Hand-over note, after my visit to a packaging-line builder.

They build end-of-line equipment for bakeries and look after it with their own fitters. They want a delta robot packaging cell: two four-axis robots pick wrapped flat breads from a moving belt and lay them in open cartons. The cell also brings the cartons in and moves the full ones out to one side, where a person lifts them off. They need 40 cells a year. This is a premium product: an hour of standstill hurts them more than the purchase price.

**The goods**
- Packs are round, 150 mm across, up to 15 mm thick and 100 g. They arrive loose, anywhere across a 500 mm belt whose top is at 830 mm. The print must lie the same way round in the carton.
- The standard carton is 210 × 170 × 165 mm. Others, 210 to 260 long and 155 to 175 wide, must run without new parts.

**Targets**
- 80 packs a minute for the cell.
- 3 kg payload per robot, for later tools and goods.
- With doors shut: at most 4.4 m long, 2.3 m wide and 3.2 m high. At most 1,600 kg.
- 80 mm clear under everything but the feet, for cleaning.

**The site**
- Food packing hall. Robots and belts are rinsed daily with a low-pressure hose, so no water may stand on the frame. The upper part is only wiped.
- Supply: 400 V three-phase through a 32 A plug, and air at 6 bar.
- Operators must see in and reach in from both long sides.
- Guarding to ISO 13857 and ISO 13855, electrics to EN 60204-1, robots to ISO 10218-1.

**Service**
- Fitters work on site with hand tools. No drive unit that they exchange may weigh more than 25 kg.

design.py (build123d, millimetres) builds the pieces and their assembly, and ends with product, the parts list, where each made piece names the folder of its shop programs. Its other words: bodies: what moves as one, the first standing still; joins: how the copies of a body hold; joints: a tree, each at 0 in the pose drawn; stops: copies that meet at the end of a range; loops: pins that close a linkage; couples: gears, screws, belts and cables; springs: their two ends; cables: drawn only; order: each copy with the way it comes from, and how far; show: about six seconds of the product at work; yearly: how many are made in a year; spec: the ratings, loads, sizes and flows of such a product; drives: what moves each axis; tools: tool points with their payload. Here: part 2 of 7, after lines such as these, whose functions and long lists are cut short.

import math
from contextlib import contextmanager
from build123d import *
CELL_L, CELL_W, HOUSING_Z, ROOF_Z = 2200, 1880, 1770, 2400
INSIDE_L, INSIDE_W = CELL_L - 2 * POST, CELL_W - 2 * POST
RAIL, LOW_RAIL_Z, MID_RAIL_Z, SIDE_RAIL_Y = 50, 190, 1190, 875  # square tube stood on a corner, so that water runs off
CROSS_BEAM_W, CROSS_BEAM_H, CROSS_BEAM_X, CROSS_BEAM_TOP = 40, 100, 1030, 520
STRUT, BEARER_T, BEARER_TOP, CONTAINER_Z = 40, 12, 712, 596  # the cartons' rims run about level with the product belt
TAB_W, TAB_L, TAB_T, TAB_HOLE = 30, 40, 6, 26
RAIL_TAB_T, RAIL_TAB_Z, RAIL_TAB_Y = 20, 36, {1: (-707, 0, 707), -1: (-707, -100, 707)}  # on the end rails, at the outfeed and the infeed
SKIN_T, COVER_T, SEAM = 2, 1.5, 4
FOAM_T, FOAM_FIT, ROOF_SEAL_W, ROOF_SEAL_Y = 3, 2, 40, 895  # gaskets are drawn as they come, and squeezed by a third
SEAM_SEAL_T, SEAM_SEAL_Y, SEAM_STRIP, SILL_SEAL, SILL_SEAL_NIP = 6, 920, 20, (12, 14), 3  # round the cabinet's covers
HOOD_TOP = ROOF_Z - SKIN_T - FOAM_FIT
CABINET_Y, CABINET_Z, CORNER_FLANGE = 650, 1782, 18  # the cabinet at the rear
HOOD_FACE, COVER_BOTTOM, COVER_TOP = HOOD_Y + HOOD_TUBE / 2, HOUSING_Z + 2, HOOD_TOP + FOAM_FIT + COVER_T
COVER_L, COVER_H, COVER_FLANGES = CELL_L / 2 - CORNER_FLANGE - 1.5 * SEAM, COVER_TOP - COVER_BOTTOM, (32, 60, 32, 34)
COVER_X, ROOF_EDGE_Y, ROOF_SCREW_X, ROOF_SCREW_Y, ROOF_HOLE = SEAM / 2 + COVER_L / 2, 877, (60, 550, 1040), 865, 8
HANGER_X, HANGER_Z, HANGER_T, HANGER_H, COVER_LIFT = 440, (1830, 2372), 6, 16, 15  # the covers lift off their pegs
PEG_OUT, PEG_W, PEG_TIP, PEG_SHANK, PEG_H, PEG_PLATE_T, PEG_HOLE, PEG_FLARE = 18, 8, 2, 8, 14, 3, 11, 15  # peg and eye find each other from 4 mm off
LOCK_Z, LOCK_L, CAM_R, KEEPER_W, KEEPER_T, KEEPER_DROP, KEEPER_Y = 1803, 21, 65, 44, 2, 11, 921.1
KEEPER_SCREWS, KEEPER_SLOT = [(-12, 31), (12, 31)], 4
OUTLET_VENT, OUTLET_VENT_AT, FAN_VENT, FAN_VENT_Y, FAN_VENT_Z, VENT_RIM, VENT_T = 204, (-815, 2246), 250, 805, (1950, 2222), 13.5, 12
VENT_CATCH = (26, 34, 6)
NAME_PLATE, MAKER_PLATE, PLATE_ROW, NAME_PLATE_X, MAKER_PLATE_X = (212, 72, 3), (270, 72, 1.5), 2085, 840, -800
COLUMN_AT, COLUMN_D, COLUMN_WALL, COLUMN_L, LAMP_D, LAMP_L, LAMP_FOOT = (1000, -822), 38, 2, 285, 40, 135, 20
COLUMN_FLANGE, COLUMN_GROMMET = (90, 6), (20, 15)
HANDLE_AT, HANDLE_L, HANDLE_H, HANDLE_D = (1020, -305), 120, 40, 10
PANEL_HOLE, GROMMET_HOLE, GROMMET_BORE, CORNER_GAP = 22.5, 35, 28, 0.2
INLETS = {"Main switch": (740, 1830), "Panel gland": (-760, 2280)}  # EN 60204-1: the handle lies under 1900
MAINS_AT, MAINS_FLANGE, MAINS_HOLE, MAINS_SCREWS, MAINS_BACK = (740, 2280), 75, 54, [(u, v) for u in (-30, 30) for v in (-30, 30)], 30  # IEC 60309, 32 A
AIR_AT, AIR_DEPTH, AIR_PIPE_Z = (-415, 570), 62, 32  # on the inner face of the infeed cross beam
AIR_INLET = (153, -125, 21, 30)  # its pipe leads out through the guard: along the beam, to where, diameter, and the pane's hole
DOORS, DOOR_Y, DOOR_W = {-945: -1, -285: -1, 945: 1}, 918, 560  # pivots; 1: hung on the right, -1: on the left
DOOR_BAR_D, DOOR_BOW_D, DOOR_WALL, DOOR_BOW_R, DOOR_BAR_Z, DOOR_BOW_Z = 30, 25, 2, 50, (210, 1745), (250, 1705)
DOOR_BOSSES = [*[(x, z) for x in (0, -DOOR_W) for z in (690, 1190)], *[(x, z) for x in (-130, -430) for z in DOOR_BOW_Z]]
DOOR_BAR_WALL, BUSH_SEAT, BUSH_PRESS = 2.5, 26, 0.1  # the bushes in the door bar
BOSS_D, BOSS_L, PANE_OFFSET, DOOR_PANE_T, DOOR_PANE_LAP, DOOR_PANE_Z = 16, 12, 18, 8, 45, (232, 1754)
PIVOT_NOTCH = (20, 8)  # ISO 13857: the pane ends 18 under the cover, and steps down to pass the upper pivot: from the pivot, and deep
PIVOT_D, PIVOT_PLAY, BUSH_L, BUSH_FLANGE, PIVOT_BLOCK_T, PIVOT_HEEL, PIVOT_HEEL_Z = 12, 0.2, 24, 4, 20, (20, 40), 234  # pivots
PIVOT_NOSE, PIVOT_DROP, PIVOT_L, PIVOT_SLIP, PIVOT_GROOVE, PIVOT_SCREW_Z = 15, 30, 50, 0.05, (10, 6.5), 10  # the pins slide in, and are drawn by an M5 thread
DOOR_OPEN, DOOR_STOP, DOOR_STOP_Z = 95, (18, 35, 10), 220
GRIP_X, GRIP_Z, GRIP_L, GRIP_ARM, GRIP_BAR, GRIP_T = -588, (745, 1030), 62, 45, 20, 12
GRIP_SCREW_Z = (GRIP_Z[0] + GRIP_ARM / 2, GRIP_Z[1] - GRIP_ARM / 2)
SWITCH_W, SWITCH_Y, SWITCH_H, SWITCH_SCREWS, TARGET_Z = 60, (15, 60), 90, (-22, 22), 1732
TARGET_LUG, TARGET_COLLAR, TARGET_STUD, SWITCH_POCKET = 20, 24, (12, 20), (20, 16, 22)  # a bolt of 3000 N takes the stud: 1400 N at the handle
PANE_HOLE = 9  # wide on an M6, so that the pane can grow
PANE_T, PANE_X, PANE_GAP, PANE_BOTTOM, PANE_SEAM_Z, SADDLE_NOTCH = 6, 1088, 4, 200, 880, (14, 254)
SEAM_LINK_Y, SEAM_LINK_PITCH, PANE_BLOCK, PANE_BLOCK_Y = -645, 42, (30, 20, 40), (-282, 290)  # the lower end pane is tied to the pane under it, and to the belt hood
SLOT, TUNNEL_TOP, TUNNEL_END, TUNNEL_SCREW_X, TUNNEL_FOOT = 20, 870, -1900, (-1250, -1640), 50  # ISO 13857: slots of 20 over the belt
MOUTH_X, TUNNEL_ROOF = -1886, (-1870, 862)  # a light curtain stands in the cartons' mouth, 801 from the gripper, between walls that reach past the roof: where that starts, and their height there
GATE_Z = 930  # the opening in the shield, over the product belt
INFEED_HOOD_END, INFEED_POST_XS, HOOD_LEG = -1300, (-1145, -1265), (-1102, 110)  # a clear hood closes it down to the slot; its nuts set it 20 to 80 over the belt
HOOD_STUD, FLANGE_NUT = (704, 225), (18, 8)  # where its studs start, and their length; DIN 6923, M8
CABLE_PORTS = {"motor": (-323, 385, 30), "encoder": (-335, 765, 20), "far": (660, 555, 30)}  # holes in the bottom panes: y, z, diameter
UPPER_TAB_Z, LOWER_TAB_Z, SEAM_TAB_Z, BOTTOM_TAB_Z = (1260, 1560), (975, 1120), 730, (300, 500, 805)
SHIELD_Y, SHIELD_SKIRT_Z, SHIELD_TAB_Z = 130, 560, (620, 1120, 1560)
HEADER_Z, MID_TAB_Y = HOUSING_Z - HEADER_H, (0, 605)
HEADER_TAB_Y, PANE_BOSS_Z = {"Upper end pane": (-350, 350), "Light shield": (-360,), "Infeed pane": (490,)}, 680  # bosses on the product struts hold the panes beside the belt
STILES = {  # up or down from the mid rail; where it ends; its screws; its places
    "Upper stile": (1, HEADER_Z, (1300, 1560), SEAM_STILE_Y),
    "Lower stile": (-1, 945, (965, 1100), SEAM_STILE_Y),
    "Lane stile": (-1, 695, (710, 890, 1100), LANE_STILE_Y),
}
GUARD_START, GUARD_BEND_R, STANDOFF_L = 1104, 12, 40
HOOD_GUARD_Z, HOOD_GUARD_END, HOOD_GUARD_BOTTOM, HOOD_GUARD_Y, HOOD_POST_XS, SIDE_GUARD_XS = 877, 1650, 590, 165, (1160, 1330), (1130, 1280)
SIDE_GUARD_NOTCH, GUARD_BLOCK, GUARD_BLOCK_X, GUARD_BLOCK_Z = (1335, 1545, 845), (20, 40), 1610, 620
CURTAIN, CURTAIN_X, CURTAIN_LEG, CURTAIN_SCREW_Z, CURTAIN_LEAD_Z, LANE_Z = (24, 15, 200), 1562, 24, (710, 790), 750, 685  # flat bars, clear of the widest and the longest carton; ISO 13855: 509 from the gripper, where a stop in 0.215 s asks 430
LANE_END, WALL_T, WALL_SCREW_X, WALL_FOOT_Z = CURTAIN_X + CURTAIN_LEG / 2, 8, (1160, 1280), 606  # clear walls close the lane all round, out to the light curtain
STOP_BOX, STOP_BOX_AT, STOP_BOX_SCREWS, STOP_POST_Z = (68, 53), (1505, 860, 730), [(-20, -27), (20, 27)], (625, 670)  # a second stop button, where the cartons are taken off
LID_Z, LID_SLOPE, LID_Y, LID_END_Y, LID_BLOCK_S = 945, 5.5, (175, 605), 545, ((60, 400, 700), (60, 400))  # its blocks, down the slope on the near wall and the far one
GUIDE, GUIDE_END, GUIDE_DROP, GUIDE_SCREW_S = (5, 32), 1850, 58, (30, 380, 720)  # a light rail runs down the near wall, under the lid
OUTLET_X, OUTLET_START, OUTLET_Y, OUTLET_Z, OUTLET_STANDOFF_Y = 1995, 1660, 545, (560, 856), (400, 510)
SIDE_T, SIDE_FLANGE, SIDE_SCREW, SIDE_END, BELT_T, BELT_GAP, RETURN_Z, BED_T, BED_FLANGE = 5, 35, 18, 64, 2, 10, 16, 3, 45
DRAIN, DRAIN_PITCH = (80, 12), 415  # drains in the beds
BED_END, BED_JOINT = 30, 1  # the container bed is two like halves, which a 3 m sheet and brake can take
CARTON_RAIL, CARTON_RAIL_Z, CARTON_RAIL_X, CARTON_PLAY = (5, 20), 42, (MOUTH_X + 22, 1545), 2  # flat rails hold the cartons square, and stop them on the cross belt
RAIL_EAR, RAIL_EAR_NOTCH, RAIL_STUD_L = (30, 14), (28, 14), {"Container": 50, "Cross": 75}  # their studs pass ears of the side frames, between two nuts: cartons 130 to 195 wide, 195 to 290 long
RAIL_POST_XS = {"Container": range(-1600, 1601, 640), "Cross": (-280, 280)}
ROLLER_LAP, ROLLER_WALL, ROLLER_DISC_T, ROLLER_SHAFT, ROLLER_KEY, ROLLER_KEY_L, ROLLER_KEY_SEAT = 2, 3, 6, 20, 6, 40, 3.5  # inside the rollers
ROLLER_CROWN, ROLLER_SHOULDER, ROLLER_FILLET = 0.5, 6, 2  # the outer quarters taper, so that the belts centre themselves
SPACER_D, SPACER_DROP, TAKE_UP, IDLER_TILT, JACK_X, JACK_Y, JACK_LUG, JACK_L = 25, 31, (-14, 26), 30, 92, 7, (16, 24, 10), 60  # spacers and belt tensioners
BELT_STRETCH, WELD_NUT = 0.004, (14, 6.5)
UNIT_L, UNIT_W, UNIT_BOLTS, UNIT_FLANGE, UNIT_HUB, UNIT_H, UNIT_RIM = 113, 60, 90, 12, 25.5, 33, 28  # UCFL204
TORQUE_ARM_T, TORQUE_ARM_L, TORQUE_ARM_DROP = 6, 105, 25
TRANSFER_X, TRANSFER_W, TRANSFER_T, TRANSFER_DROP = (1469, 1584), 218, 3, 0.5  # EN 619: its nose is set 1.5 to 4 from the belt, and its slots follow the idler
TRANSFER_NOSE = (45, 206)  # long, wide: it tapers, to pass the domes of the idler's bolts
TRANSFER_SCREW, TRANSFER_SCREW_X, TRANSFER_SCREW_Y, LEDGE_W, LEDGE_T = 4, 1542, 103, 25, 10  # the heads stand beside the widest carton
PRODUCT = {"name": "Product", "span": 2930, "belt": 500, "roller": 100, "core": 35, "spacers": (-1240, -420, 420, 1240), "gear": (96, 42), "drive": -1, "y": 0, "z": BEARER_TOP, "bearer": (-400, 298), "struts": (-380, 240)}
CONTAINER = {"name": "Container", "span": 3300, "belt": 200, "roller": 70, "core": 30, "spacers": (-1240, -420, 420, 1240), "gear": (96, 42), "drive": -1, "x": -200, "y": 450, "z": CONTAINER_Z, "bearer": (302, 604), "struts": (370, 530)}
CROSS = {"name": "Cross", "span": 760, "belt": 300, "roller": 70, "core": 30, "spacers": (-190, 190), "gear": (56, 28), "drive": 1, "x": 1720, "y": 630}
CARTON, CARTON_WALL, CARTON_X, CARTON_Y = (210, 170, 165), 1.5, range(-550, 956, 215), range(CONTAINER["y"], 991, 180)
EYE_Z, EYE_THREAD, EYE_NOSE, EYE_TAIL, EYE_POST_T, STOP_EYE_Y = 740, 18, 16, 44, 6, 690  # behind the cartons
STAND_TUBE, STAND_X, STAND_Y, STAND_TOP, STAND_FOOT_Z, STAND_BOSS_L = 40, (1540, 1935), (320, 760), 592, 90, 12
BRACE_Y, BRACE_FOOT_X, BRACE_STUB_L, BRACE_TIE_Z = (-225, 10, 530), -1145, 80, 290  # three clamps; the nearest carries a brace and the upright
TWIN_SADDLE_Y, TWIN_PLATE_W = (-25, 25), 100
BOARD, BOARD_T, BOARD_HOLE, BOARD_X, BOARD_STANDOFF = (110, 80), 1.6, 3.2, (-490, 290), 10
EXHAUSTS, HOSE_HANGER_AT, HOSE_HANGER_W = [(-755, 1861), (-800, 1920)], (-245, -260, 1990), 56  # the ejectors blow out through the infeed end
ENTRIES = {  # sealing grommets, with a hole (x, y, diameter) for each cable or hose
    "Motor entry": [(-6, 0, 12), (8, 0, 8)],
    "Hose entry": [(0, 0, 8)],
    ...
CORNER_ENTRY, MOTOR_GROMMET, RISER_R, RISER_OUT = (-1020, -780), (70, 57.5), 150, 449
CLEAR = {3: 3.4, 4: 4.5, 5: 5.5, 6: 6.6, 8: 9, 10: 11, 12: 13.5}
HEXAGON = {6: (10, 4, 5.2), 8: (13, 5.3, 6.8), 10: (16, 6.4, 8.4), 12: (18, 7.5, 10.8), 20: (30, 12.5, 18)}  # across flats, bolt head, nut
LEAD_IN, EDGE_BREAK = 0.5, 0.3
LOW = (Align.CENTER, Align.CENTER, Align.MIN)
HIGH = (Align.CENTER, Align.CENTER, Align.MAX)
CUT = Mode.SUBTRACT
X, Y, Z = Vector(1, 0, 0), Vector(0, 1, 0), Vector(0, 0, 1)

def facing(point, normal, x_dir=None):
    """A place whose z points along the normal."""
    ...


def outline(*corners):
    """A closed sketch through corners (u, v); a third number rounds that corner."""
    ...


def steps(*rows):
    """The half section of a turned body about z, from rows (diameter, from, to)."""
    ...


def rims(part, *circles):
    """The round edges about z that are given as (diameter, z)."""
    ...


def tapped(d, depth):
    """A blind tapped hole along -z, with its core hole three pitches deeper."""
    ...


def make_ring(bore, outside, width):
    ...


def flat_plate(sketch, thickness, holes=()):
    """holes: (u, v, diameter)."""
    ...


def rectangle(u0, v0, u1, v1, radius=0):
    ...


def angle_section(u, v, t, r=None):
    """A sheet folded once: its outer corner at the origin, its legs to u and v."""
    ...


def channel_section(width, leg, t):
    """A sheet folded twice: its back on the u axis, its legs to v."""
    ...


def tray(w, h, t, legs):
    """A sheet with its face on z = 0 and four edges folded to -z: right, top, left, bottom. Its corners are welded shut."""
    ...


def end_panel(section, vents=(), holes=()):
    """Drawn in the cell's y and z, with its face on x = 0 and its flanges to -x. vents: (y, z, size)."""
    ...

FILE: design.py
def make_end_panel():
    section = Pos(0, -CELL_W / 2) * angle_section(-CORNER_FLANGE, CELL_W / 2 + CABINET_Y - SEAM / 2, SKIN_T)
    return end_panel(section, [(*OUTLET_VENT_AT, OUTLET_VENT)])


def make_cabinet_end():
    section = Pos(0, CELL_W / 2) * angle_section(-CORNER_FLANGE, CABINET_Y + SEAM / 2 - CELL_W / 2, SKIN_T)
    return end_panel(section, [(FAN_VENT_Y, z, FAN_VENT) for z in FAN_VENT_Z])


def make_infeed_end():
    mains = [(u - MAINS_AT[0], v + MAINS_AT[1], d) for u, v, d in ((0, 0, MAINS_HOLE), *[(*screw, CLEAR[5]) for screw in MAINS_SCREWS])]
    holes = [*[(-y, z, PANEL_HOLE) for y, z in (*INLETS.values(), *EXHAUSTS)], *mains]
    return end_panel(Rot(0, 0, 90) * channel_section(CELL_W, CORNER_FLANGE, SKIN_T), holes=holes)


def roof(holes=()):
    ear, end, side = CELL_L / 2 - CORNER_FLANGE, CELL_L / 2, CELL_W / 2
    shape = outline((1, -ROOF_EDGE_Y), (ear, -ROOF_EDGE_Y), (ear, -side), (end, -side, 4), (end, side, 4), (ear, side), (ear, ROOF_EDGE_Y), (1, ROOF_EDGE_Y))
    return flat_plate(shape, SKIN_T, [*[(x, s * ROOF_SCREW_Y, ROOF_HOLE) for x in ROOF_SCREW_X for s in (-1, 1)], *holes])


def make_outfeed_roof():
    return roof([(*COLUMN_AT, COLUMN_GROMMET[0]), *[(HANDLE_AT[0], HANDLE_AT[1] + s * HANDLE_L / 2, CLEAR[5]) for s in (-1, 1)]])


def make_infeed_roof():
    return roof()


def make_roof_seal():
    """Tape on the eaves and roof rails; the roofs and the covers' top flanges lie on it."""
    end, inner = CELL_L / 2, ROOF_SEAL_Y - ROOF_SEAL_W
    with BuildPart() as tape:
        with BuildSketch():
            Rectangle(CELL_L, 2 * ROOF_SEAL_Y)
            with GridLocations(CELL_L - CORNER_FLANGE, 0, 2, 1):
                Rectangle(CORNER_FLANGE, CELL_W)
            with GridLocations(end - ROOF_SEAL_W / 2, 0, 2, 1):
                Rectangle(end - 1.5 * ROOF_SEAL_W, 2 * inner, mode=CUT)
        extrude(amount=FOAM_T)
        with Locations(*[(e * x, s * ROOF_SCREW_Y) for e in (-1, 1) for x in ROOF_SCREW_X for s in (-1, 1)]):
            Hole(3)
    return tape.part


def make_seam_seal():
    """In the cell's (y, z), on a rear cover's side; its ends reach in to the sill and over the eave."""
    outer, low, high = CELL_W / 2 - 2 * COVER_T, HOUSING_Z + 30, HOOD_TOP - 26
    step = SEAM_SEAL_Y - HOOD_FACE
    top = [(outer, COVER_TOP), (ROOF_SEAL_Y + 0.5, COVER_TOP), (ROOF_SEAL_Y + 0.5, HOOD_TOP), (HOOD_FACE, HOOD_TOP - 6)]
    return flat_plate(outline(*top, (HOOD_FACE, high), (SEAM_SEAL_Y, high - step), (SEAM_SEAL_Y, low + step), (HOOD_FACE, low), (HOOD_FACE, COVER_BOTTOM), (outer, COVER_BOTTOM)), SEAM_SEAL_T)


def make_sill_seal():
    with BuildPart() as strip:
        Box(COVER_L - 2 * COVER_T, *SILL_SEAL, align=(Align.CENTER, Align.MAX, Align.MIN))
    return strip.part


def make_cover():
    with BuildPart() as cover:
        add(tray(COVER_L, COVER_H, COVER_T, COVER_FLANGES))
        with Locations((0, LOCK_Z - COVER_TOP + COVER_H / 2)):
            Hole(PANEL_HOLE / 2)
    return cover.part


def make_cover_hanger():
    """x points out from the tube, y up from the shoulder that the cover rests on."""
    inner, outer = PEG_OUT - PEG_W / 2, PEG_OUT + PEG_W / 2
    peg = [(outer, 0), (outer, PEG_SHANK), (PEG_OUT + PEG_TIP / 2, PEG_H), (PEG_OUT - PEG_TIP / 2, PEG_H), (inner, PEG_SHANK), (inner, 0)]
    return flat_plate(outline((0, -HANGER_H), (outer + 8, -8, 3), (outer + 8, 0), *peg, (0, 0)), HANGER_T)


def make_cover_eye():
    """From the peg, flared underneath; welded to the cover as it hangs in line."""
    face = CELL_W / 2 - COVER_T - HOOD_FACE - PEG_OUT
    with BuildPart() as eye:
        extrude(outline((-12, -12, 5), (face, -30), (face, 30), (-12, 12, 5)), PEG_PLATE_T)
        with Locations(facing((0, 0, 0), -Z)):
            CounterSinkHole(PEG_HOLE / 2, PEG_FLARE / 2, counter_sink_angle=90)
    return eye.part


def make_latch_body():
    with BuildPart() as body:
        revolve(steps((22, -LOCK_L + 1, 0), (28, 0, 4)), Axis.Z)
        chamfer(rims(body, (28, 4)), 2)
        revolve(steps((12.1, -LOCK_L, -2), (16.1, -2, 4)), Axis.Z, mode=CUT)
    return body.part


def make_latch_plug():
    with BuildPart() as plug:
        revolve(steps((12, -LOCK_L, -1.95), (16, -1.95, 3.5)), Axis.Z)
        with Locations((0, 0, -LOCK_L)):
            Box(8, 8, 2.5, align=HIGH)
            Cylinder(2.5, 20, mode=CUT)
        with Locations((0, 0, 3.5)):
            Box(2, 12, 5, mode=CUT)
    return plug.part


def make_latch_cam():
    with BuildPart() as cam:
        extrude(rectangle(-9, -9, 9, CAM_R, 6), -3)
        Box(8.05, 8.05, 6, mode=CUT)
    return cam.part


def make_latch_keeper():
    with BuildPart() as keeper:
        extrude(Plane.YZ * angle_section(42, -KEEPER_DROP, KEEPER_T), KEEPER_W / 2, both=True)
        with BuildSketch(), Locations(*KEEPER_SCREWS):
            SlotCenterToCenter(KEEPER_SLOT, CLEAR[5], rotation=90)
        extrude(amount=-KEEPER_T, mode=CUT)
    return keeper.part


def make_panel_nut():
    with BuildPart() as nut:
        with BuildSketch():
            RegularPolygon(13, 6, major_radius=False)
            Circle(11, mode=CUT)
        extrude(amount=4)
    return nut.part


def louvred_vent(size, depth, slats):
    """Clips into a square cut-out; its face looks along z."""
    window, pitch = size - 2 * VENT_RIM - 0.4, (size - 40) / slats
    with BuildPart() as vent:
        extrude(rectangle(-size / 2, -size / 2, size / 2, size / 2, 5), VENT_T)
        chamfer(vent.faces().sort_by(Axis.Z)[-1].edges(), 2)
        Box(window, window, 22, align=HIGH)
        Box(window - 4, window - 4, 22, align=HIGH, mode=CUT)
        with Locations((0, 0, VENT_T)), GridLocations(0, pitch, 1, slats):
            Box(window - 6, pitch * 0.4, 2 * VENT_T, mode=CUT)
        with Locations((0, size / 2 - VENT_CATCH[1] / 2 - 6, VENT_T)):  # the catch that frees the grille, to change the mat
            Box(*VENT_CATCH, mode=CUT)
        for side in (-1, 1):  # barbs
            extrude(Plane.XZ * outline(*[(side * (window / 2 + u), v) for u, v in ((-1, -SKIN_T), (0.8, -SKIN_T), (0, -9), (-1, -9))]), 15, both=True)
        with Locations((0, 0, -14)):  # the filter mat
            Box(window - 4, window - 4, 8, align=HIGH)
        if depth:
            revolve(steps((window - 42, -depth, -22)), Axis.Z)
            revolve(steps((window - 48, -depth, -22)), Axis.Z, mode=CUT)
            revolve(steps((70, -depth, -22)), Axis.Z)
            with Locations((0, 0, -depth / 2 - 15)), PolarLocations(window / 4, 5), Locations(Rot(35, 0, 0)):
                Box(window / 2 - 60, 45, 2)
    return vent.part


def make_outlet_filter():
    return louvred_vent(OUTLET_VENT, 0, 10)


def make_filter_fan():
    return louvred_vent(FAN_VENT, 95, 14)


def blank_plate(wide, high, thick):
    return flat_plate(rectangle(-wide / 2, -high / 2, wide / 2, high / 2, 3), thick)


def make_name_plate():
    return blank_plate(*NAME_PLATE)


def make_maker_plate():
    return blank_plate(*MAKER_PLATE)


def make_column_flange():
    return make_ring(COLUMN_D - 2 * COLUMN_WALL, *COLUMN_FLANGE)


def make_column_stem():
    return make_ring(COLUMN_D - 2 * COLUMN_WALL, COLUMN_D, COLUMN_L - COLUMN_FLANGE[1])


def make_signal_lamp_foot():
    spigot = COLUMN_D - 2 * COLUMN_WALL - 0.4
    with BuildPart() as foot:
        revolve(steps((spigot, -25, 0), (LAMP_D, 0, LAMP_FOOT)), Axis.Z)
        chamfer(rims(foot, (spigot, -25)), 1)
    return foot.part


def make_signal_lamp():
    with BuildPart() as lens:
        revolve(steps((LAMP_D, LAMP_FOOT, LAMP_FOOT + LAMP_L)), Axis.Z)
        fillet(rims(lens, (LAMP_D, LAMP_FOOT + LAMP_L)), 4)
    return lens.part


def make_cover_handle():
    with BuildPart() as handle:
        with BuildLine(Plane.YZ):
            FilletPolyline((-HANDLE_L / 2, 0), (-HANDLE_L / 2, HANDLE_H), (HANDLE_L / 2, HANDLE_H), (HANDLE_L / 2, 0), radius=20)
        with BuildSketch(Plane.XY), Locations((0, -HANDLE_L / 2)):
            Circle(HANDLE_D / 2)
        sweep()
    return handle.part


def make_roof_handle():
    with BuildPart() as handle:
        add(make_cover_handle())
        with GridLocations(0, HANDLE_L, 1, 2):
            Cylinder(2.5, 12, align=LOW, mode=CUT)
    return handle.part


def grommet(hole, *bores):
    """bores: (x, y, diameter)."""
    with BuildPart() as ring:
        revolve(steps((hole + 2, -2, 0), (hole, 0, SKIN_T), (hole + 6, SKIN_T, SKIN_T + 2)), Axis.Z)
        for x, y, d in bores:
            with Locations((x, y)):
                Hole(d / 2)
    return ring.part


def make_grommet():
    return grommet(GROMMET_HOLE, (0, 0, GROMMET_BORE))


def make_small_grommet():
    return grommet(COLUMN_GROMMET[0], (0, 0, COLUMN_GROMMET[1]))


def make_motor_grommet():
    return grommet(MOTOR_GROMMET[0], (0, 0, MOTOR_GROMMET[1]))


def make_entry(name):
    return grommet(GROMMET_HOLE, *ENTRIES[name])


def make_cable_gland():
    with BuildPart() as gland:
        with BuildSketch():
            RegularPolygon(13, 6, major_radius=False)
        extrude(amount=14)
        revolve(steps((22, -9, 0), (24, 0, 24)), Axis.Z)
        fillet(rims(gland, (24, 24)), 3)
        Hole(7.5)
    return gland.part


# ======== Doors: drawn at their true height, about the pivot


def make_right_door_bar():
    with BuildPart() as bar:
        with Locations((0, 0, DOOR_BAR_Z[0])):
            add(make_ring(DOOR_BAR_D - 2 * DOOR_BAR_WALL, DOOR_BAR_D, DOOR_BAR_Z[1] - DOOR_BAR_Z[0]))
        with Locations(*[facing((0, 0, z), way) for z, way in zip(DOOR_BAR_Z, (Z, -Z))]):
            Cylinder(BUSH_SEAT / 2, BUSH_L + 1, align=LOW, mode=CUT)
        with Locations(*[facing((0, 0, z), -X) for z in DOOR_BOW_Z]):
            Cylinder(DOOR_BOW_D / 2, DOOR_BAR_D, align=LOW, mode=CUT)
        with Locations(*[facing((x, 0, z), -Y) for x, z in DOOR_BOSSES if x == 0]):
            Cylinder(BOSS_D / 2, DOOR_BAR_D, align=LOW, mode=CUT)
    return bar.part


def make_right_door_bow():
    with BuildPart() as bow:
        with BuildLine(Plane.XZ):
            FilletPolyline((-2, DOOR_BOW_Z[0]), (-DOOR_W, DOOR_BOW_Z[0]), (-DOOR_W, DOOR_BOW_Z[1]), (-2, DOOR_BOW_Z[1]), radius=DOOR_BOW_R)
        with BuildSketch(Plane((-2, 0, DOOR_BOW_Z[0]), z_dir=-X)):
            Circle(DOOR_BOW_D / 2)
            Circle(DOOR_BOW_D / 2 - DOOR_WALL, mode=CUT)
        sweep()
        with Locations(*[facing((x, 0, z), -Y) for x, z in DOOR_BOSSES if x]):
            Cylinder(BOSS_D / 2, DOOR_BOW_D, align=LOW, mode=CUT)
    return bow.part


def make_left_door_bar():
    with BuildPart() as bar:
        add(mirror(make_right_door_bar(), Plane.YZ, mode=Mode.PRIVATE))
    return bar.part


def make_left_door_bow():
    with BuildPart() as bow:
        add(mirror(make_right_door_bow(), Plane.YZ, mode=Mode.PRIVATE))
    return bow.part


def tapped_boss(d, length):
    with BuildPart() as boss:
        Cylinder(BOSS_D / 2, length, align=HIGH)
        chamfer(boss.edges().filter_by(GeomType.CIRCLE), LEAD_IN)
        Hole(d / 2)
    return boss.part


def make_door_boss():
    return tapped_boss(6, BOSS_L)


def make_door_stop():
    """About the pivot, as it lies on the heel when the door is open."""
    wide, long, thick = DOOR_STOP
    inner, outer = PIVOT_BLOCK_T / 2, PIVOT_BLOCK_T / 2 + wide
    with BuildPart() as stop:
        with BuildSketch() as shape:
            add(outline((inner, -10), (outer, -10, 6), (outer, long, 10), (inner, long, 2)))
            Circle(DOOR_BAR_D / 2, mode=CUT)
            fillet([v for v in shape.vertices() if math.hypot(v.X, v.Y) < DOOR_BAR_D / 2 + 0.1 and abs(v.Y) > 1], 0.6)
        extrude(amount=thick)
    return stop.part


def make_door_bush():
    seat = BUSH_SEAT + BUSH_PRESS
    with BuildPart() as bush:
        revolve(steps((DOOR_BAR_D, -BUSH_FLANGE, 0), (seat, 0, BUSH_L)), Axis.Z)
        Hole((PIVOT_D + PIVOT_PLAY) / 2)
        chamfer(rims(bush, (seat, BUSH_L), (PIVOT_D + PIVOT_PLAY, -BUSH_FLANGE)), 0.8)
    return bush.part


def make_door_pane():
    holes = [(x, z, PANE_HOLE) for x, z in (*DOOR_BOSSES, *[(GRIP_X, z) for z in GRIP_SCREW_Z])]
    free, heel, (low, top), (start, deep) = -DOOR_W - DOOR_PANE_LAP, DOOR_PANE_LAP, DOOR_PANE_Z, PIVOT_NOTCH
    corners = [(free, low), (heel, low), (heel, top - deep), (-start, top - deep), (-start - deep, top), (free, top)]
    return flat_plate(outline(*[(*c, 10) for c in corners]), DOOR_PANE_T, holes)


def make_door_handle():
    """x points out from the pane, y up."""
    (low, high), inner = GRIP_Z, GRIP_L - GRIP_BAR
    shape = outline((0, low), (GRIP_L, low, 6), (GRIP_L, high, 6), (0, high), (0, high - GRIP_ARM), (inner, high - GRIP_ARM, 8), (inner, low + GRIP_ARM, 8), (0, low + GRIP_ARM))
    with BuildPart() as handle:
        extrude(shape, GRIP_T)
        with Locations(*[facing((0, z, GRIP_T / 2), -X) for z in GRIP_SCREW_Z]):
            add(tapped(6, 14), mode=CUT)
    return handle.part


def make_lower_pivot():
    """x points inwards from the pivot, y up; it straddles the rail's edge, and its heel stops the open door."""
    edge, top = DOOR_Y - SIDE_RAIL_Y - RAIL / math.sqrt(2), DOOR_BAR_Z[0] - BUSH_FLANGE
    bottom, on_rail = top - PIVOT_DROP, lambda u, side: (u, LOW_RAIL_Z + side * (u - edge))
    heel = [(PIVOT_HEEL[1], PIVOT_HEEL_Z, 4), (PIVOT_HEEL[0], PIVOT_HEEL_Z, 4), (PIVOT_HEEL[0], top)]
    with BuildPart() as block:
        extrude(outline((-PIVOT_NOSE, bottom, 4), on_rail(edge + LOW_RAIL_Z - bottom, -1), (edge, LOW_RAIL_Z), on_rail(PIVOT_HEEL[1], 1), *heel, (-PIVOT_NOSE, top, 4)), PIVOT_BLOCK_T)
        with Locations(facing((0, top, PIVOT_BLOCK_T / 2), Y)):
            Hole(PIVOT_D / 2)
        with Locations(facing((0, bottom + PIVOT_SCREW_Z, PIVOT_BLOCK_T / 2), -X)):
            Cylinder(3, PIVOT_NOSE, align=LOW, mode=CUT)
    return block.part


def make_upper_pivot():
    with BuildPart() as block:
        add(flat_plate(outline((-PIVOT_NOSE, -PIVOT_NOSE, 10), (PIVOT_NOSE, -PIVOT_NOSE, 10), (PIVOT_NOSE, 45), (-PIVOT_NOSE, 45)), PIVOT_BLOCK_T, [(0, 0, PIVOT_D)]))
        with Locations(facing((0, 0, PIVOT_BLOCK_T - PIVOT_SCREW_Z), -Y)):
            Cylinder(3, PIVOT_NOSE, align=LOW, mode=CUT)
    return block.part


def make_pivot_pin():
    """From its outer end; a set screw holds it by the groove."""
    d, (root, wide) = PIVOT_D - PIVOT_SLIP, PIVOT_GROOVE
    start, end = -PIVOT_SCREW_Z - wide / 2, -PIVOT_SCREW_Z + wide / 2
    with BuildPart() as pin:
        revolve(steps((d, -PIVOT_L, start), (root, start, end), (d, end, 0)), Axis.Z)
        chamfer(rims(pin, (d, -PIVOT_L), (d, 0)), 2 * LEAD_IN)
        add(tapped(5, 10), mode=CUT)
    return pin.part


def make_door_switch():
    """Hangs from z = 0; the target's stud enters its face, at -y, and is bolted there."""
    with BuildPart() as switch:
        extrude(Plane.YZ * outline((SWITCH_Y[0], 0), (SWITCH_Y[1], 0), (SWITCH_Y[1], -SWITCH_H / 2, 5), (SWITCH_Y[0] + 15, -SWITCH_H, 5), (SWITCH_Y[0], -SWITCH_H)), 15, both=True)
        with Locations((0, sum(SWITCH_Y) / 2, 0)):
            Box(SWITCH_W, SWITCH_Y[1] - SWITCH_Y[0], 6, align=HIGH)
        with Locations(*[(s, SWITCH_Y[1] - 20) for s in SWITCH_SCREWS]):
            Hole(CLEAR[5] / 2)
        with Locations(facing((0, SWITCH_Y[0], TARGET_Z - HOUSING_Z), Y, X)):
            Box(*SWITCH_POCKET, align=LOW, mode=CUT)
    return switch.part


def make_target_lug():
    """x points inwards, y up; it straddles the top of the door's bow."""
    half, top = TARGET_LUG / 2, TARGET_Z + TARGET_COLLAR / 2 + 1
    with BuildPart() as lug:
        with BuildSketch():
            add(outline((-half, DOOR_BOW_Z[1] + 9), (half, DOOR_BOW_Z[1] + 9), (half, top, 2), (-half, top, 2)))
            with Locations((0, DOOR_BOW_Z[1])):
                Circle(DOOR_BOW_D / 2, mode=CUT)
        extrude(amount=TARGET_LUG)
        with Locations(facing((0, TARGET_Z, half), X)):
            Hole(4)
    return lug.part


def make_switch_target():
    """From the lug; the lock's bolt drops behind the stud's head."""
    collar, (head, length) = SWITCH_Y[0] - TARGET_LUG / 2, TARGET_STUD
    tip = collar + length
    with BuildPart() as target:
        with BuildSketch():
            RegularPolygon(TARGET_COLLAR / 2, 6)
        extrude(amount=collar)
        revolve(steps((8, -16, tip - 8), (head, tip - 8, tip)), Axis.Z)
        chamfer(rims(target, (head, tip)), 3)
    return target.part


# ======== End panes and guards: flat ones are drawn in the cell's (y, z) or (x, z)

PANE_Y, TAB_Y, HEADER_TAB_Z = INSIDE_W / 2 - PANE_GAP, INSIDE_W / 2 - TAB_HOLE, HEADER_Z - TAB_HOLE
STILE_SCREWS, BOSS_SCREWS = [(y, z) for *_, zs, ys in STILES.values() for y in ys for z in zs], [(y, PANE_BOSS_Z) for y in PRODUCT["struts"]]
SLOT_Z, CONTAINER_EDGE_Z = BEARER_TOP + RETURN_Z + PRODUCT["roller"] + BELT_T + SLOT, CONTAINER_Z + 16
PANE_SCREWS = {  # each goes into a tab on a post, a rail or the header, into a stile, or into a boss on a strut
    "Upper end pane": [*[(s * TAB_Y, z) for s in (-1, 1) for z in UPPER_TAB_Z], *[(y, MID_RAIL_Z + RAIL_TAB_Z) for y in MID_TAB_Y]],
    "Lower end pane": [*[(-TAB_Y, z) for z in LOWER_TAB_Z], (TAB_Y, SEAM_TAB_Z), (TAB_Y, LOWER_TAB_Z[1]), *[(y, MID_RAIL_Z - RAIL_TAB_Z) for y in MID_TAB_Y]],
    "Outfeed bottom pane": [*[(-TAB_Y, z) for z in BOTTOM_TAB_Z[::2]], *[(TAB_Y, z) for z in BOTTOM_TAB_Z[:2]], *[(y, LOW_RAIL_Z + RAIL_TAB_Z) for y in RAIL_TAB_Y[1]], *BOSS_SCREWS],
    "Light shield": [*[(-TAB_Y, z) for z in SHIELD_TAB_Z], *[(y, z) for y, z in STILE_SCREWS if y < SHIELD_Y], BOSS_SCREWS[0]],
    "Infeed pane": [*[(TAB_Y, z) for z in (SEAM_TAB_Z, *SHIELD_TAB_Z[1:])], *[(y, z) for y, z in STILE_SCREWS if y > SHIELD_Y]],
    "Infeed bottom pane": [*[(s * TAB_Y, z) for s in (-1, 1) for z in BOTTOM_TAB_Z[:2]], *[(y, LOW_RAIL_Z + RAIL_TAB_Z) for y in RAIL_TAB_Y[-1]], BOSS_SCREWS[1]],
}
for pane, ys in HEADER_TAB_Y.items():
    PANE_SCREWS[pane] += [(y, HEADER_TAB_Z) for y in ys]
LINK_SCREWS = [(SEAM_LINK_Y, PANE_SEAM_Z - PANE_GAP / 2 + s * SEAM_LINK_PITCH / 2) for s in (-1, 1)]
END_PANES = {1: list(PANE_SCREWS)[:3], -1: list(PANE_SCREWS)[3:]}


def end_pane(name, corners, thickness=PANE_T, ports=()):
    return flat_plate(outline(*[(*c, 4) for c in corners]), thickness, [*[(y, z, PANE_HOLE) for y, z in PANE_SCREWS[name]], *ports])


def beside_belt(side, top=SLOT_Z):
    """The edge of a guard down one side of the product conveyor, and round its flange."""
    near, far, low = side * (web(PRODUCT) + 5), side * (web(PRODUCT) + SIDE_FLANGE), BEARER_TOP + 2 * SIDE_T
    return [(near, top), (near, low), (far, low)]


def over_cartons(top=SLOT_Z):
    """The lower edge of an end pane, from the product belt to the far post."""
    down, (near, far) = beside_belt(1, top), [CONTAINER["y"] + s * (web(CONTAINER) + 5) for s in (-1, 1)]
    return [*down, (down[-1][0], CONTAINER_EDGE_Z), (near, CONTAINER_EDGE_Z), (near, TUNNEL_TOP), (far, TUNNEL_TOP), (far, CONTAINER_EDGE_Z), (PANE_Y, CONTAINER_EDGE_Z)]


def bottom_pane(name, near_top, saddles, ports, wider=0):
    """Closes an end of the cell under the conveyors."""
    (half, high), edge, far = SADDLE_NOTCH, web(PRODUCT) + SIDE_FLANGE, CONTAINER["y"] + web(CONTAINER) + SIDE_FLANGE + PANE_GAP
    near = -edge - PANE_GAP if near_top > BEARER_TOP else PANE_GAP - edge
    notches = [corner for y in saddles for corner in ((y - half - wider, PANE_BOTTOM), (y - half - wider, high), (y + half + wider, high), (y + half + wider, PANE_BOTTOM))]
    levels = [(PANE_Y, far, CONTAINER_EDGE_Z - PANE_GAP), (far, edge - PANE_GAP, CONTAINER_Z - 6), (edge - PANE_GAP, near, BEARER_TOP - 6), (near, -PANE_Y, near_top - PANE_GAP)]
    return end_pane(name, [(-PANE_Y, PANE_BOTTOM), *notches, (PANE_Y, PANE_BOTTOM), *[(y, z) for *ends, z in levels for y in ends]], ports=ports)


def make_outfeed_bottom_pane():
    return bottom_pane("Outfeed bottom pane", PANE_SEAM_Z, STAND_Y, [*[CABLE_PORTS[port] for port in ("motor", "encoder", "far")], (*LINK_SCREWS[0], PANE_HOLE)])


def make_infeed_bottom_pane():
    return bottom_pane("Infeed bottom pane", SHIELD_SKIRT_Z, BRACE_Y, [CABLE_PORTS["far"], (AIR_AT[0] + AIR_INLET[0], AIR_AT[1], AIR_INLET[3])], TWIN_SADDLE_Y[1])

def make_upper_end_pane():
    low, top = MID_RAIL_Z + PANE_GAP, HEADER_Z - PANE_GAP
    return end_pane("Upper end pane", [(-PANE_Y, low), (PANE_Y, low), (PANE_Y, top), (-PANE_Y, top)])


def make_lower_end_pane():
    top, up = MID_RAIL_Z - PANE_GAP, beside_belt(-1)[::-1]
    holes = [(*LINK_SCREWS[1], PANE_HOLE), *[(p.Y, p.Z, PANE_HOLE) for p in (pane_block_screws(at)[0].position for at in pane_blocks())]]
    return end_pane("Lower end pane", [(-PANE_Y, PANE_SEAM_Z), (up[0][0], PANE_SEAM_Z), *up, *over_cartons(), (PANE_Y, top), (-PANE_Y, top)], ports=holes)


def make_seam_link():
    half = SEAM_LINK_PITCH / 2
    return flat_plate(rectangle(-TAB_W / 2, -half - 14, TAB_W / 2, half + 14, 8), TAB_T, [(0, s * half, 6) for s in (-1, 1)])


def pane_blocks():
    """x points out of the cell, y down, z along the pane."""
    return [facing((PANE_X + PANE_T + PANE_BLOCK[0] / 2, y, HOOD_GUARD_Z - PANE_BLOCK[1] / 2), Y, X) for y in PANE_BLOCK_Y]


def pane_block_screws(at):
    """Where its screws sit: on the pane, and on the hood."""
    long, high, wide = PANE_BLOCK
    return at * facing((-long / 2 - PANE_T, 0, wide / 4), -X), at * facing((long / 2 - 9, -high / 2 - PANE_T, -wide / 4), -Y)


def make_pane_block():
    with BuildPart() as block:
        Box(*PANE_BLOCK)
        with Locations(*pane_block_screws(Pos())):
            Hole(3)
    return block.part


def make_light_shield():
    top, up = HEADER_Z - PANE_GAP, beside_belt(-1, GATE_Z)[::-1]
    return end_pane("Light shield", [(-PANE_Y, SHIELD_SKIRT_Z), (up[0][0], SHIELD_SKIRT_Z), *up, (SHIELD_Y, GATE_Z), (SHIELD_Y, top), (-PANE_Y, top)], SKIN_T)


def make_infeed_pane():
    top, near = HEADER_Z - PANE_GAP, SHIELD_Y + PANE_GAP
    return end_pane("Infeed pane", [(near, GATE_Z), *over_cartons(GATE_Z), (PANE_Y, top), (near, top)])


def make_infeed_hood():
    """In the cell's x and y, from its underside; it lengthens the slot over the product belt, and its upturned leg covers the rest of the opening."""
    near, far, (face, high) = -flange_screw(PRODUCT) - 20, flange_screw(PRODUCT) + 20, HOOD_LEG
    with BuildPart() as hood:
        extrude(Plane.XZ.offset(-far) * Pos(face, 0) * angle_section(INFEED_HOOD_END - face, high, PANE_T, GUARD_BEND_R), far - near)
        with Locations(*[(x, s * flange_screw(PRODUCT)) for x in INFEED_POST_XS for s in (-1, 1)]):
            Hole(CLEAR[8] / 2 + 0.5)
    return hood.part


def make_flange_nut():
    with BuildPart() as nut:
        Cylinder(FLANGE_NUT[0] / 2, 1.5, align=LOW)
        with BuildSketch():
            RegularPolygon(HEXAGON[8][0] / 2, 6, major_radius=False)
        extrude(amount=FLANGE_NUT[1])
        Hole(4)
    return nut.part


def make_infeed_tunnel():
    """At its true x and height, from the middle of the container belt; its four feet lie on the side frames."""
    start, wide, top = -PANE_X - PANE_T - PANE_GAP, 2 * (web(CONTAINER) + PANE_T), TUNNEL_TOP + PANE_T
    foot, edge = CONTAINER_Z + 12, CONTAINER_Z + bed_z(CONTAINER) + BELT_T
    with BuildPart() as tunnel:
        extrude(Plane.YZ.offset(TUNNEL_END) * Pos(0, top) * channel_section(wide, foot - top, PANE_T), start - TUNNEL_END)
        with BuildSketch(Plane.XZ):
            add(rectangle(TUNNEL_END, foot, start, edge))
            for x in TUNNEL_SCREW_X:
                add(outline((x - TUNNEL_FOOT / 2, foot, 8), (x + TUNNEL_FOOT / 2, foot, 8), (x + TUNNEL_FOOT / 2 + 20, edge), (x - TUNNEL_FOOT / 2 - 20, edge)), mode=CUT)
                with Locations((x, CONTAINER_Z + stud_z(CONTAINER))):
                    Circle(CLEAR[8] / 2 + 0.5)
            for x in RAIL_POST_XS["Container"][-2:]:
                add(rail_notch(x) & rectangle(TUNNEL_END, edge - 1, start, top))
            add(rectangle(TUNNEL_END, TUNNEL_ROOF[1], TUNNEL_ROOF[0], top + 1))
            with Locations(*[(MOUTH_X, z) for z in CURTAIN_SCREW_Z]):
                Circle(3.5)
        extrude(amount=wide, both=True, mode=CUT)
    return tunnel.part


def guard_blocks():
    """The blocks that join the side guard to the belt hood: z along the corner, x towards the side guard."""
    y, half = GUARD_BLOCK[0] / 2 - web(PRODUCT) - STANDOFF_L, GUARD_BLOCK[0] / 2
    return [facing((GUARD_BLOCK_X, y, HOOD_GUARD_Z - half), X, -Y), facing((HOOD_GUARD_END - half, y, GUARD_BLOCK_Z), -Z, -Y)]


def block_screw(at, side):
    """Where a screw sits: side -1 on the side guard, 1 on the hood."""
    way = X if side < 0 else -Y
    return at * facing(way * (GUARD_BLOCK[0] / 2 + PANE_T) + Z * side * GUARD_BLOCK[1] / 4, way)


def make_guard_block():
    with BuildPart() as block:
        Box(GUARD_BLOCK[0], *GUARD_BLOCK)
        with Locations(*[block_screw(Pos(), side) for side in (-1, 1)]):
            Hole(3)
    return block.part


def make_belt_hood():
    """In the cell's x and y, from its underside; folded down over the end of the belt."""
    near, far, end = -web(PRODUCT) - STANDOFF_L - PANE_T, WALL_Y[0] - WALL_T - GUIDE[0] - 2, HOOD_GUARD_END + PANE_T
    with BuildPart() as hood:
        extrude(Plane.XZ.offset(-far) * Pos(end, PANE_T) * angle_section(GUARD_START - end, HOOD_GUARD_BOTTOM - HOOD_GUARD_Z - PANE_T, PANE_T, GUARD_BEND_R), far - near)
        with Locations((SIDE_GUARD_NOTCH[1], HOOD_GUARD_Y, PANE_T)):
            Box(200, 200, 400, align=(Align.MIN, Align.MIN, Align.MAX), mode=CUT)
        with Locations(*[(x, s * flange_screw(PRODUCT)) for x in HOOD_POST_XS for s in (-1, 1)]):
            Hole(CLEAR[8] / 2 + 0.5)
        with Locations((0, 0, -HOOD_GUARD_Z)), Locations(*[block_screw(at, 1) for at in guard_blocks()], *[pane_block_screws(at)[1] for at in pane_blocks()]):
            Hole(PANE_HOLE / 2, 2 * PANE_T)
    return hood.part


def make_side_guard():
    (start, end, high), top, bottom, far = SIDE_GUARD_NOTCH, HOOD_GUARD_Z - 2, HOOD_GUARD_BOTTOM, HOOD_GUARD_END - 2
    corners = [(GUARD_START, bottom, 8), (start, bottom, 8), (start, high, 8), (end, high, 8), (end, bottom, 8), (far, bottom, 8), (far, top, GUARD_BEND_R), (GUARD_START, top, 8)]
    blocks = [block_screw(at, -1).position for at in guard_blocks()]
    return flat_plate(outline(*corners), PANE_T, [*[(x, BEARER_TOP + stud_z(PRODUCT), CLEAR[8] + 1) for x in SIDE_GUARD_XS], *[(p.X, p.Z, PANE_HOLE) for p in blocks]])


LID_AT = Pos(GUARD_START, 0, LID_Z) * Rot(0, LID_SLOPE, 0)
WALL_Y = [CONTAINER["y"] + s * (CONTAINER["belt"] / 2 + BELT_GAP + SIDE_T) for s in (-1, 1)]  # their inner faces
GUIDE_AT = LID_AT * facing((GUIDE[1] / 4, WALL_Y[0] - WALL_T, -GUIDE_DROP - GUIDE[1] / 2), -Y, X)


def under_lid(x, drop=0):
    return x, LID_Z - (x - GUARD_START) * math.tan(math.radians(LID_SLOPE)) - drop


def lid_blocks(side):
    """Inside a wall, under the lid: z along the slope, x towards the wall."""
    half = GUARD_BLOCK[0] / 2
    return [LID_AT * facing((s, WALL_Y[side > 0] - side * half, -half), -side * X, side * Y) for s in LID_BLOCK_S[side > 0]]


def lid_block_screws(at):
    """Where its screws sit: on the wall, and on the lid."""
    return block_screw(at, -1) * Pos(0, 0, WALL_T - PANE_T), block_screw(at, 1)


def lane_wall(side, nose, holes):
    """A side of the carton lane, screwed by its foot to the container conveyor. nose: the corners of its outer end."""
    first, last = WALL_SCREW_X[0] - 25, WALL_SCREW_X[1] + 25
    corners = [under_lid(GUARD_START, 1), *nose, (LANE_END, LANE_Z), (last, LANE_Z), (last, WALL_FOOT_Z), (first, WALL_FOOT_Z), (first, LANE_Z), (GUARD_START, LANE_Z)]
    seats = [*[lid_block_screws(at)[0].position for at in lid_blocks(side)], *holes]
    screws = [*[(x, CONTAINER_Z + stud_z(CONTAINER), CLEAR[8] + 1) for x in WALL_SCREW_X], *[(CURTAIN_X, z, 7) for z in CURTAIN_SCREW_Z], *[(p.X, p.Z, PANE_HOLE) for p in seats]]
    with BuildPart() as wall:
        add(flat_plate(outline(*[(*c, 8) for c in corners]), WALL_T, screws))
        extrude(rail_notch(RAIL_POST_XS["Container"][0]), WALL_T, mode=CUT)
    return wall.part


def make_near_wall():
    """Its nose reaches on over the end of the cross belt, with the rail."""
    drop = GUIDE_DROP + GUIDE[1] + 4
    return lane_wall(-1, [under_lid(GUIDE_END, 1), under_lid(GUIDE_END, drop), under_lid(LANE_END, drop)], [(GUIDE_AT * Pos(s, 0)).position for s in GUIDE_SCREW_S])


def make_far_wall():
    return lane_wall(1, [under_lid(LANE_END, 1)], [Vector(CURTAIN_X, 0, CURTAIN_LEAD_Z)])


def make_outlet_rail():
    thick, high = GUIDE
    return flat_plate(rectangle(0, -high / 2, GUIDE_END - GUARD_START, high / 2, 4), thick, [(s, 0, 6) for s in GUIDE_SCREW_S])


def make_light_curtain():
    """Sender or receiver, from its back and at its true height; it looks along z."""
    wide, deep, high = CURTAIN
    with BuildPart() as bar:
        extrude(rectangle(-wide / 2, LANE_Z, wide / 2, LANE_Z + high, 2), deep)
        with Locations((0, LANE_Z + high / 2, deep)):  # its window
            Box(wide - 6, high - 6, 1, mode=CUT)
        with Locations(*[(0, z) for z in CURTAIN_SCREW_Z]):
            Cylinder(2.5, 9, align=LOW, mode=CUT)
    return bar.part


def make_stop_post():
    """From the middle of the stop box; x points away from the cross conveyor, y up."""
    half, side, (low, high) = STOP_BOX[0] / 2, STOP_BOX_AT[0] - CROSS["x"] + web(CROSS), [z - STOP_BOX_AT[2] for z in STOP_POST_Z]
    shape = outline((half, half, 5), (-half, half, 5), (-half, -half, 10), (side, high), (side, low), (side + 30, low, 10), (half, -half, 10))
    return flat_plate(shape, EYE_POST_T, [(*screw, CLEAR[5]) for screw in STOP_BOX_SCREWS])


def make_stop_box():
    """From its back; y is up, and two glands point down."""
    side, high = STOP_BOX
    with BuildPart() as box:
        extrude(rectangle(-side / 2, -side / 2, side / 2, side / 2, 5), high)
        fillet(box.faces().sort_by(Axis.Z)[-1].edges(), 2)
        with Locations(*[facing((s * side / 4, -side / 2, high / 2), -Y) for s in (-1, 1)]):
            Cylinder(8, 15, align=LOW)
        with Locations(*STOP_BOX_SCREWS):
            Cylinder(2.5, 9, align=LOW, mode=CUT)
    return box.part


def make_stop_box_head():
    with BuildPart() as head:
        revolve(steps((28, 0, 20), (40, 20, 39)), Axis.Z)
        fillet(rims(head, (40, 39)), 4)
    return head.part


def make_outlet_lid():
    """From its upper end, under its face; its lower end lies just over the outlet guard."""
    length = (OUTLET_X + PANE_T - GUARD_START) / math.cos(math.radians(LID_SLOPE))
    corners = [(0, LID_Y[0]), (length, LID_Y[0]), (length, LID_END_Y), (0, LID_Y[1])]
    seats = [(LID_AT.inverse() * lid_block_screws(at)[1]).position for side in (-1, 1) for at in lid_blocks(side)]
    return flat_plate(outline(*[(*c, 8) for c in corners]), PANE_T, [(p.X, p.Y, PANE_HOLE) for p in seats])


def make_outlet_guard():
    """In the cell's own coordinates, round the end of the cross conveyor."""
    corner = Pos(OUTLET_X + PANE_T, LID_Y[0])
    with BuildPart() as guard:
        extrude(Plane.XY.offset(OUTLET_Z[0]) * corner * angle_section(OUTLET_START - OUTLET_X - PANE_T, OUTLET_Y - LID_Y[0], PANE_T, GUARD_BEND_R), OUTLET_Z[1] - OUTLET_Z[0])
        with Locations(*[facing((OUTLET_X + PANE_T, y, STAND_TOP + stud_z(CROSS)), X) for y in OUTLET_STANDOFF_Y]):
            Hole(CLEAR[8] / 2 + 0.5, PANE_T)
    return guard.part


def standoff(d, length, across):
    with BuildPart() as post:
        with BuildSketch():
            RegularPolygon(across / 2, 6, major_radius=False)
        extrude(amount=length)
        Cylinder(d / 2, 1.5 * d, align=HIGH)
        with Locations((0, 0, length)):
            Hole(d / 2, 2 * d + 1)
    return post.part


def make_short_standoff():
    return standoff(8, STANDOFF_L, 17)


def make_outlet_standoff():
    return standoff(8, OUTLET_X - CROSS["x"] - web(CROSS), 17)


def make_hood_standoff():
    return standoff(8, HOOD_GUARD_Z - BEARER_TOP - SIDE_T, 17)


def make_board_standoff():
    return standoff(3, BOARD_STANDOFF, 5.5)


# ======== Conveyors


def web(c):
    """From the middle to the outside of a side frame."""
    return c["belt"] / 2 + BELT_GAP + SIDE_T


def flange_screw(c):
    return web(c) + SIDE_SCREW


def axis_z(c):
    return RETURN_Z + c["roller"] / 2


def bed_z(c):
    return RETURN_Z + c["roller"]


def stud_z(c):
    return axis_z(c) - TORQUE_ARM_DROP


def feet_x(c):
    """Where a conveyor is screwed down; the container conveyor lies turned end for end."""
    if c is CROSS:
        return [y - CROSS["y"] for y in STAND_Y]
    return [x if c is PRODUCT else c["x"] - x for x in (brace_top_x(c), -CROSS_BEAM_X, CROSS_BEAM_X)]


def weld_nuts(c, side):
    """Where guards, guides and the torque arm are screwed to a side frame: places in its web, and in its flange."""
    torque_arm_x = [c["span"] / 2 - TORQUE_ARM_L] if side == c["drive"] else []
    if c is CONTAINER:
        return [*torque_arm_x, *[c["x"] - x for x in (*WALL_SCREW_X, *TUNNEL_SCREW_X)]], []
    guard_x = SIDE_GUARD_XS if c is PRODUCT else [y - CROSS["y"] for y in OUTLET_STANDOFF_Y]
    return [*torque_arm_x, *(guard_x if side < 0 else [])], (*HOOD_POST_XS, *INFEED_POST_XS) if c is PRODUCT else []


def rail_posts(c, side):
    """Cartons have a rail on each side, and on the cross belt one to stop at."""
    return RAIL_POST_XS[c["name"]] if c is CONTAINER or (c is CROSS and side < 0) else ()


def conveyor_side(c, side):
    """side: -1 or 1; the conveyor's "drive" says which carries the gearmotor."""
    half, outside, (studs, posts) = c["span"] / 2, side * web(c), weld_nuts(c, side)
    travel = TAKE_UP[1] - TAKE_UP[0]
    with BuildPart() as frame:
        extrude(Plane.YZ * Pos(outside - side * SIDE_T, 0) * angle_section(side * SIDE_FLANGE, bed_z(c), SIDE_T, 6), half + SIDE_END, both=True)
        for x in rail_posts(c, side):
            (wide, over), stud = RAIL_EAR, bed_z(c) + CARTON_RAIL_Z
            with BuildSketch(Plane.XZ.offset(side * SIDE_T - outside)):
                add(outline((x - wide / 2, bed_z(c)), (x + wide / 2, bed_z(c)), (x + wide / 2, stud + over, 8), (x - wide / 2, stud + over, 8)))
                with Locations((x, stud)):
                    Circle(CLEAR[6] / 2, mode=CUT)
            extrude(amount=-side * SIDE_T)
        with BuildSketch(Plane.XZ.offset(-outside)):
            with Locations((half, axis_z(c))):
                Circle(ROLLER_SHAFT / 2 + 3)
                with GridLocations(UNIT_BOLTS, 0, 2, 1):
                    RectangleRounded(CLEAR[10], CLEAR[10], 1)
            with Locations((sum(TAKE_UP) / 2 - half, axis_z(c))):
                SlotCenterToCenter(travel, ROLLER_SHAFT + 2)
                with PolarLocations(UNIT_BOLTS / 2, 2, -IDLER_TILT, rotate=False):  # tilted, so that the three slots pass each other
                    RectangleRounded(travel + CLEAR[10], CLEAR[10], 1)
            with Locations(*[(x, bed_z(c) - SPACER_DROP) for x in c["spacers"]], *[(x, stud_z(c)) for x in studs]):
                Circle(CLEAR[8] / 2)
        extrude(amount=SIDE_T, both=True, mode=CUT)
        with Locations(*[(x, side * flange_screw(c)) for x in (*feet_x(c), *posts)]):
            Hole(CLEAR[8] / 2)
    return frame.part


def make_product_drive_side():
    return conveyor_side(PRODUCT, -1)


def make_product_far_side():
    return conveyor_side(PRODUCT, 1)


def make_container_drive_side():
    return conveyor_side(CONTAINER, -1)


def make_container_far_side():
    return conveyor_side(CONTAINER, 1)


def make_cross_drive_side():
    return conveyor_side(CROSS, 1)


def make_cross_far_side():
    return conveyor_side(CROSS, -1)


def make_weld_nut():
    with BuildPart() as nut:
        Box(WELD_NUT[0], *WELD_NUT, align=LOW)
        Hole(4)
    return nut.part


TRANSFER_AT = Pos(0, CONTAINER["y"], CONTAINER_Z + bed_z(CONTAINER) + BELT_T - TRANSFER_DROP - TRANSFER_T)


def make_transfer_plate():
    """At its true x, from the middle of the lane: each carton pushes the one before it over this, up to the stop rail, while the cross belt stands."""
    (nose, tail), (long, wide) = TRANSFER_X, TRANSFER_NOSE
    half = [(tail, TRANSFER_W / 2, 3), (nose + long, TRANSFER_W / 2), (nose, wide / 2, 3)]
    with BuildPart() as plate:
        with BuildSketch():
            add(outline(*half, *[(c[0], -c[1], *c[2:]) for c in half[::-1]]))
            with Locations((TRANSFER_SCREW_X + sum(TAKE_UP) / 2, 0)), GridLocations(0, 2 * TRANSFER_SCREW_Y, 1, 2):
                SlotCenterToCenter(TAKE_UP[1] - TAKE_UP[0], CLEAR[TRANSFER_SCREW], mode=CUT)
        extrude(amount=TRANSFER_T)
    return plate.part


def make_transfer_ledge():
    side = CROSS["x"] - web(CROSS)
    shape = outline((side, -TRANSFER_W / 2), (side, TRANSFER_W / 2), (side - LEDGE_W, TRANSFER_W / 2, 4), (side - LEDGE_W, -TRANSFER_W / 2, 4))
    return flat_plate(shape, LEDGE_T, [(TRANSFER_SCREW_X, s * TRANSFER_SCREW_Y, TRANSFER_SCREW) for s in (-1, 1)])


def rail_y(c):
    """From the middle of a belt to the back of its carton rail."""
    return CARTON[c is CONTAINER] / 2 + CARTON_PLAY + CARTON_RAIL[0]


def rail_notch(x):
    """In a guard beside the container conveyor, from the conveyor's own x: an ear of the side frame stands behind it."""
    (wide, over), middle = RAIL_EAR_NOTCH, CONTAINER["x"] - x
    return rectangle(middle - wide / 2, CONTAINER_Z, middle + wide / 2, CONTAINER_Z + bed_z(CONTAINER) + CARTON_RAIL_Z + over, 8)


def make_rail_stud(length):
    with BuildPart() as stud:
        revolve(steps((7.5, 0, 1), (6, 1, length)), Axis.Z)
        chamfer(rims(stud, (6, length)), LEAD_IN)
    return stud.part


def make_container_rail():
    """From the infeed, where it is bevelled to lead the cartons in."""
    thick, high = CARTON_RAIL
    with BuildPart() as rail:
        with Locations((0, 0, -high)):
            Box(thick, high, CARTON_RAIL_X[1] - CARTON_RAIL_X[0] + high, align=LOW)
        split(bisect_by=Plane((0, 0, 0), z_dir=Z.rotate(Axis.Y, -60)))
    return rail.part


def make_cross_rail():
    with BuildPart() as rail:
        Box(*CARTON_RAIL, CROSS["span"] + 2 * SIDE_END)
    return rail.part


def make_eye_post():
    """From the photo-eye; y is up."""
    foot = CONTAINER_Z - BEARER_T - EYE_Z
    return flat_plate(outline((-17, foot), (17, foot), (17, 17, 10), (-17, 17, 10)), EYE_POST_T, [(0, 0, EYE_THREAD + 0.5)])


def make_photo_eye():
    """It looks along -z."""
    with BuildPart() as eye:
        with BuildSketch():
            RegularPolygon(12, 6, major_radius=False)
        extrude(amount=4)
        revolve(steps((EYE_THREAD, -EYE_NOSE, EYE_TAIL - 12), (12, EYE_TAIL - 12, EYE_TAIL)), Axis.Z)
    return eye.part


def make_photo_eye_nut():
    with BuildPart() as nut:
        with BuildSketch():
            RegularPolygon(12, 6, major_radius=False)
            Circle(EYE_THREAD / 2, mode=CUT)
        extrude(amount=4)
    return nut.part


def conveyor_bed(c):
    end = (c["span"] - c["roller"]) / 2 - BED_END
    start = BED_JOINT / 2 if c is CONTAINER else -end
    with BuildPart() as bed:
        extrude(Plane.YZ.offset(start) * channel_section(c["belt"] + 2 * BELT_GAP, -BED_FLANGE, BED_T), end - start)
        with Locations(*[facing((x, 0, -SPACER_DROP), Y) for x in c["spacers"] if x > start]):
            Hole(CLEAR[8] / 2)
        with BuildSketch(), Locations(((start + end) / 2, 0)), GridLocations(DRAIN_PITCH, c["belt"] / 2, int((end - start + 2 * DRAIN[0]) / DRAIN_PITCH), 2):
            SlotOverall(*DRAIN)
        extrude(amount=-BED_T, mode=CUT)
    return bed.part


def conveyor_spacer(c):
    half = c["belt"] / 2 + BELT_GAP - BED_T
    with BuildPart() as spacer:
        Cylinder(SPACER_D / 2, 2 * half)
        with Locations(*[facing((0, 0, s * half), s * Z) for s in (-1, 1)]):
            add(tapped(8, 16), mode=CUT)
    return spacer.part


def roller_tube(c):
    half, outer, inner = c["belt"] / 2 + ROLLER_LAP, c["roller"] / 2, c["roller"] / 2 - ROLLER_WALL
    crown = [(outer - ROLLER_CROWN, -half), (outer, -half / 2), (outer, half / 2), (outer - ROLLER_CROWN, half)]
    with BuildPart() as tube:
        revolve(Plane.XZ * outline((inner, -half), *crown, (inner, half)), Axis.Z)
    return tube.part


def roller_disc(c):
    return make_ring(c["core"] + 0.2, c["roller"] - 2 * ROLLER_WALL - 0.4, ROLLER_DISC_T)


def gear_z(c):
    return web(c) + STANDOFF_L + TORQUE_ARM_T


def roller_shaft(c, driven):
    """+z is the gearmotor's side. The discs are welded to its thick core, away from the journals."""
    plain, shoulder, journal = web(c) + UNIT_H, c["belt"] / 2 + ROLLER_SHOULDER, ROLLER_SHAFT - 0.02
    end = gear_z(c) + c["gear"][0] - 4 if driven else plain
    with BuildPart() as shaft:
        revolve(steps((journal, -plain, -shoulder), (c["core"], -shoulder, shoulder), (journal, shoulder, end)), Axis.Z)
        fillet(rims(shaft, (journal, -shoulder), (journal, shoulder)), ROLLER_FILLET)
        chamfer(rims(shaft, (journal, -plain), (journal, end)), 2 * LEAD_IN)
        if driven:
            with BuildSketch(Plane((ROLLER_SHAFT / 2 - ROLLER_KEY_SEAT, 0, gear_z(c) + c["gear"][0] / 2 - 2), Z, X)):
                SlotOverall(ROLLER_KEY_L, ROLLER_KEY)
            extrude(amount=ROLLER_KEY, mode=CUT)
    return shaft.part


def conveyor_belt(c):
    with BuildPart() as belt:
        with BuildSketch(Plane.XZ):
            SlotCenterToCenter(c["span"], c["roller"] + 2 * BELT_T)
            SlotCenterToCenter(c["span"], c["roller"], mode=CUT)
        extrude(amount=c["belt"] / 2, both=True)
    return belt.part
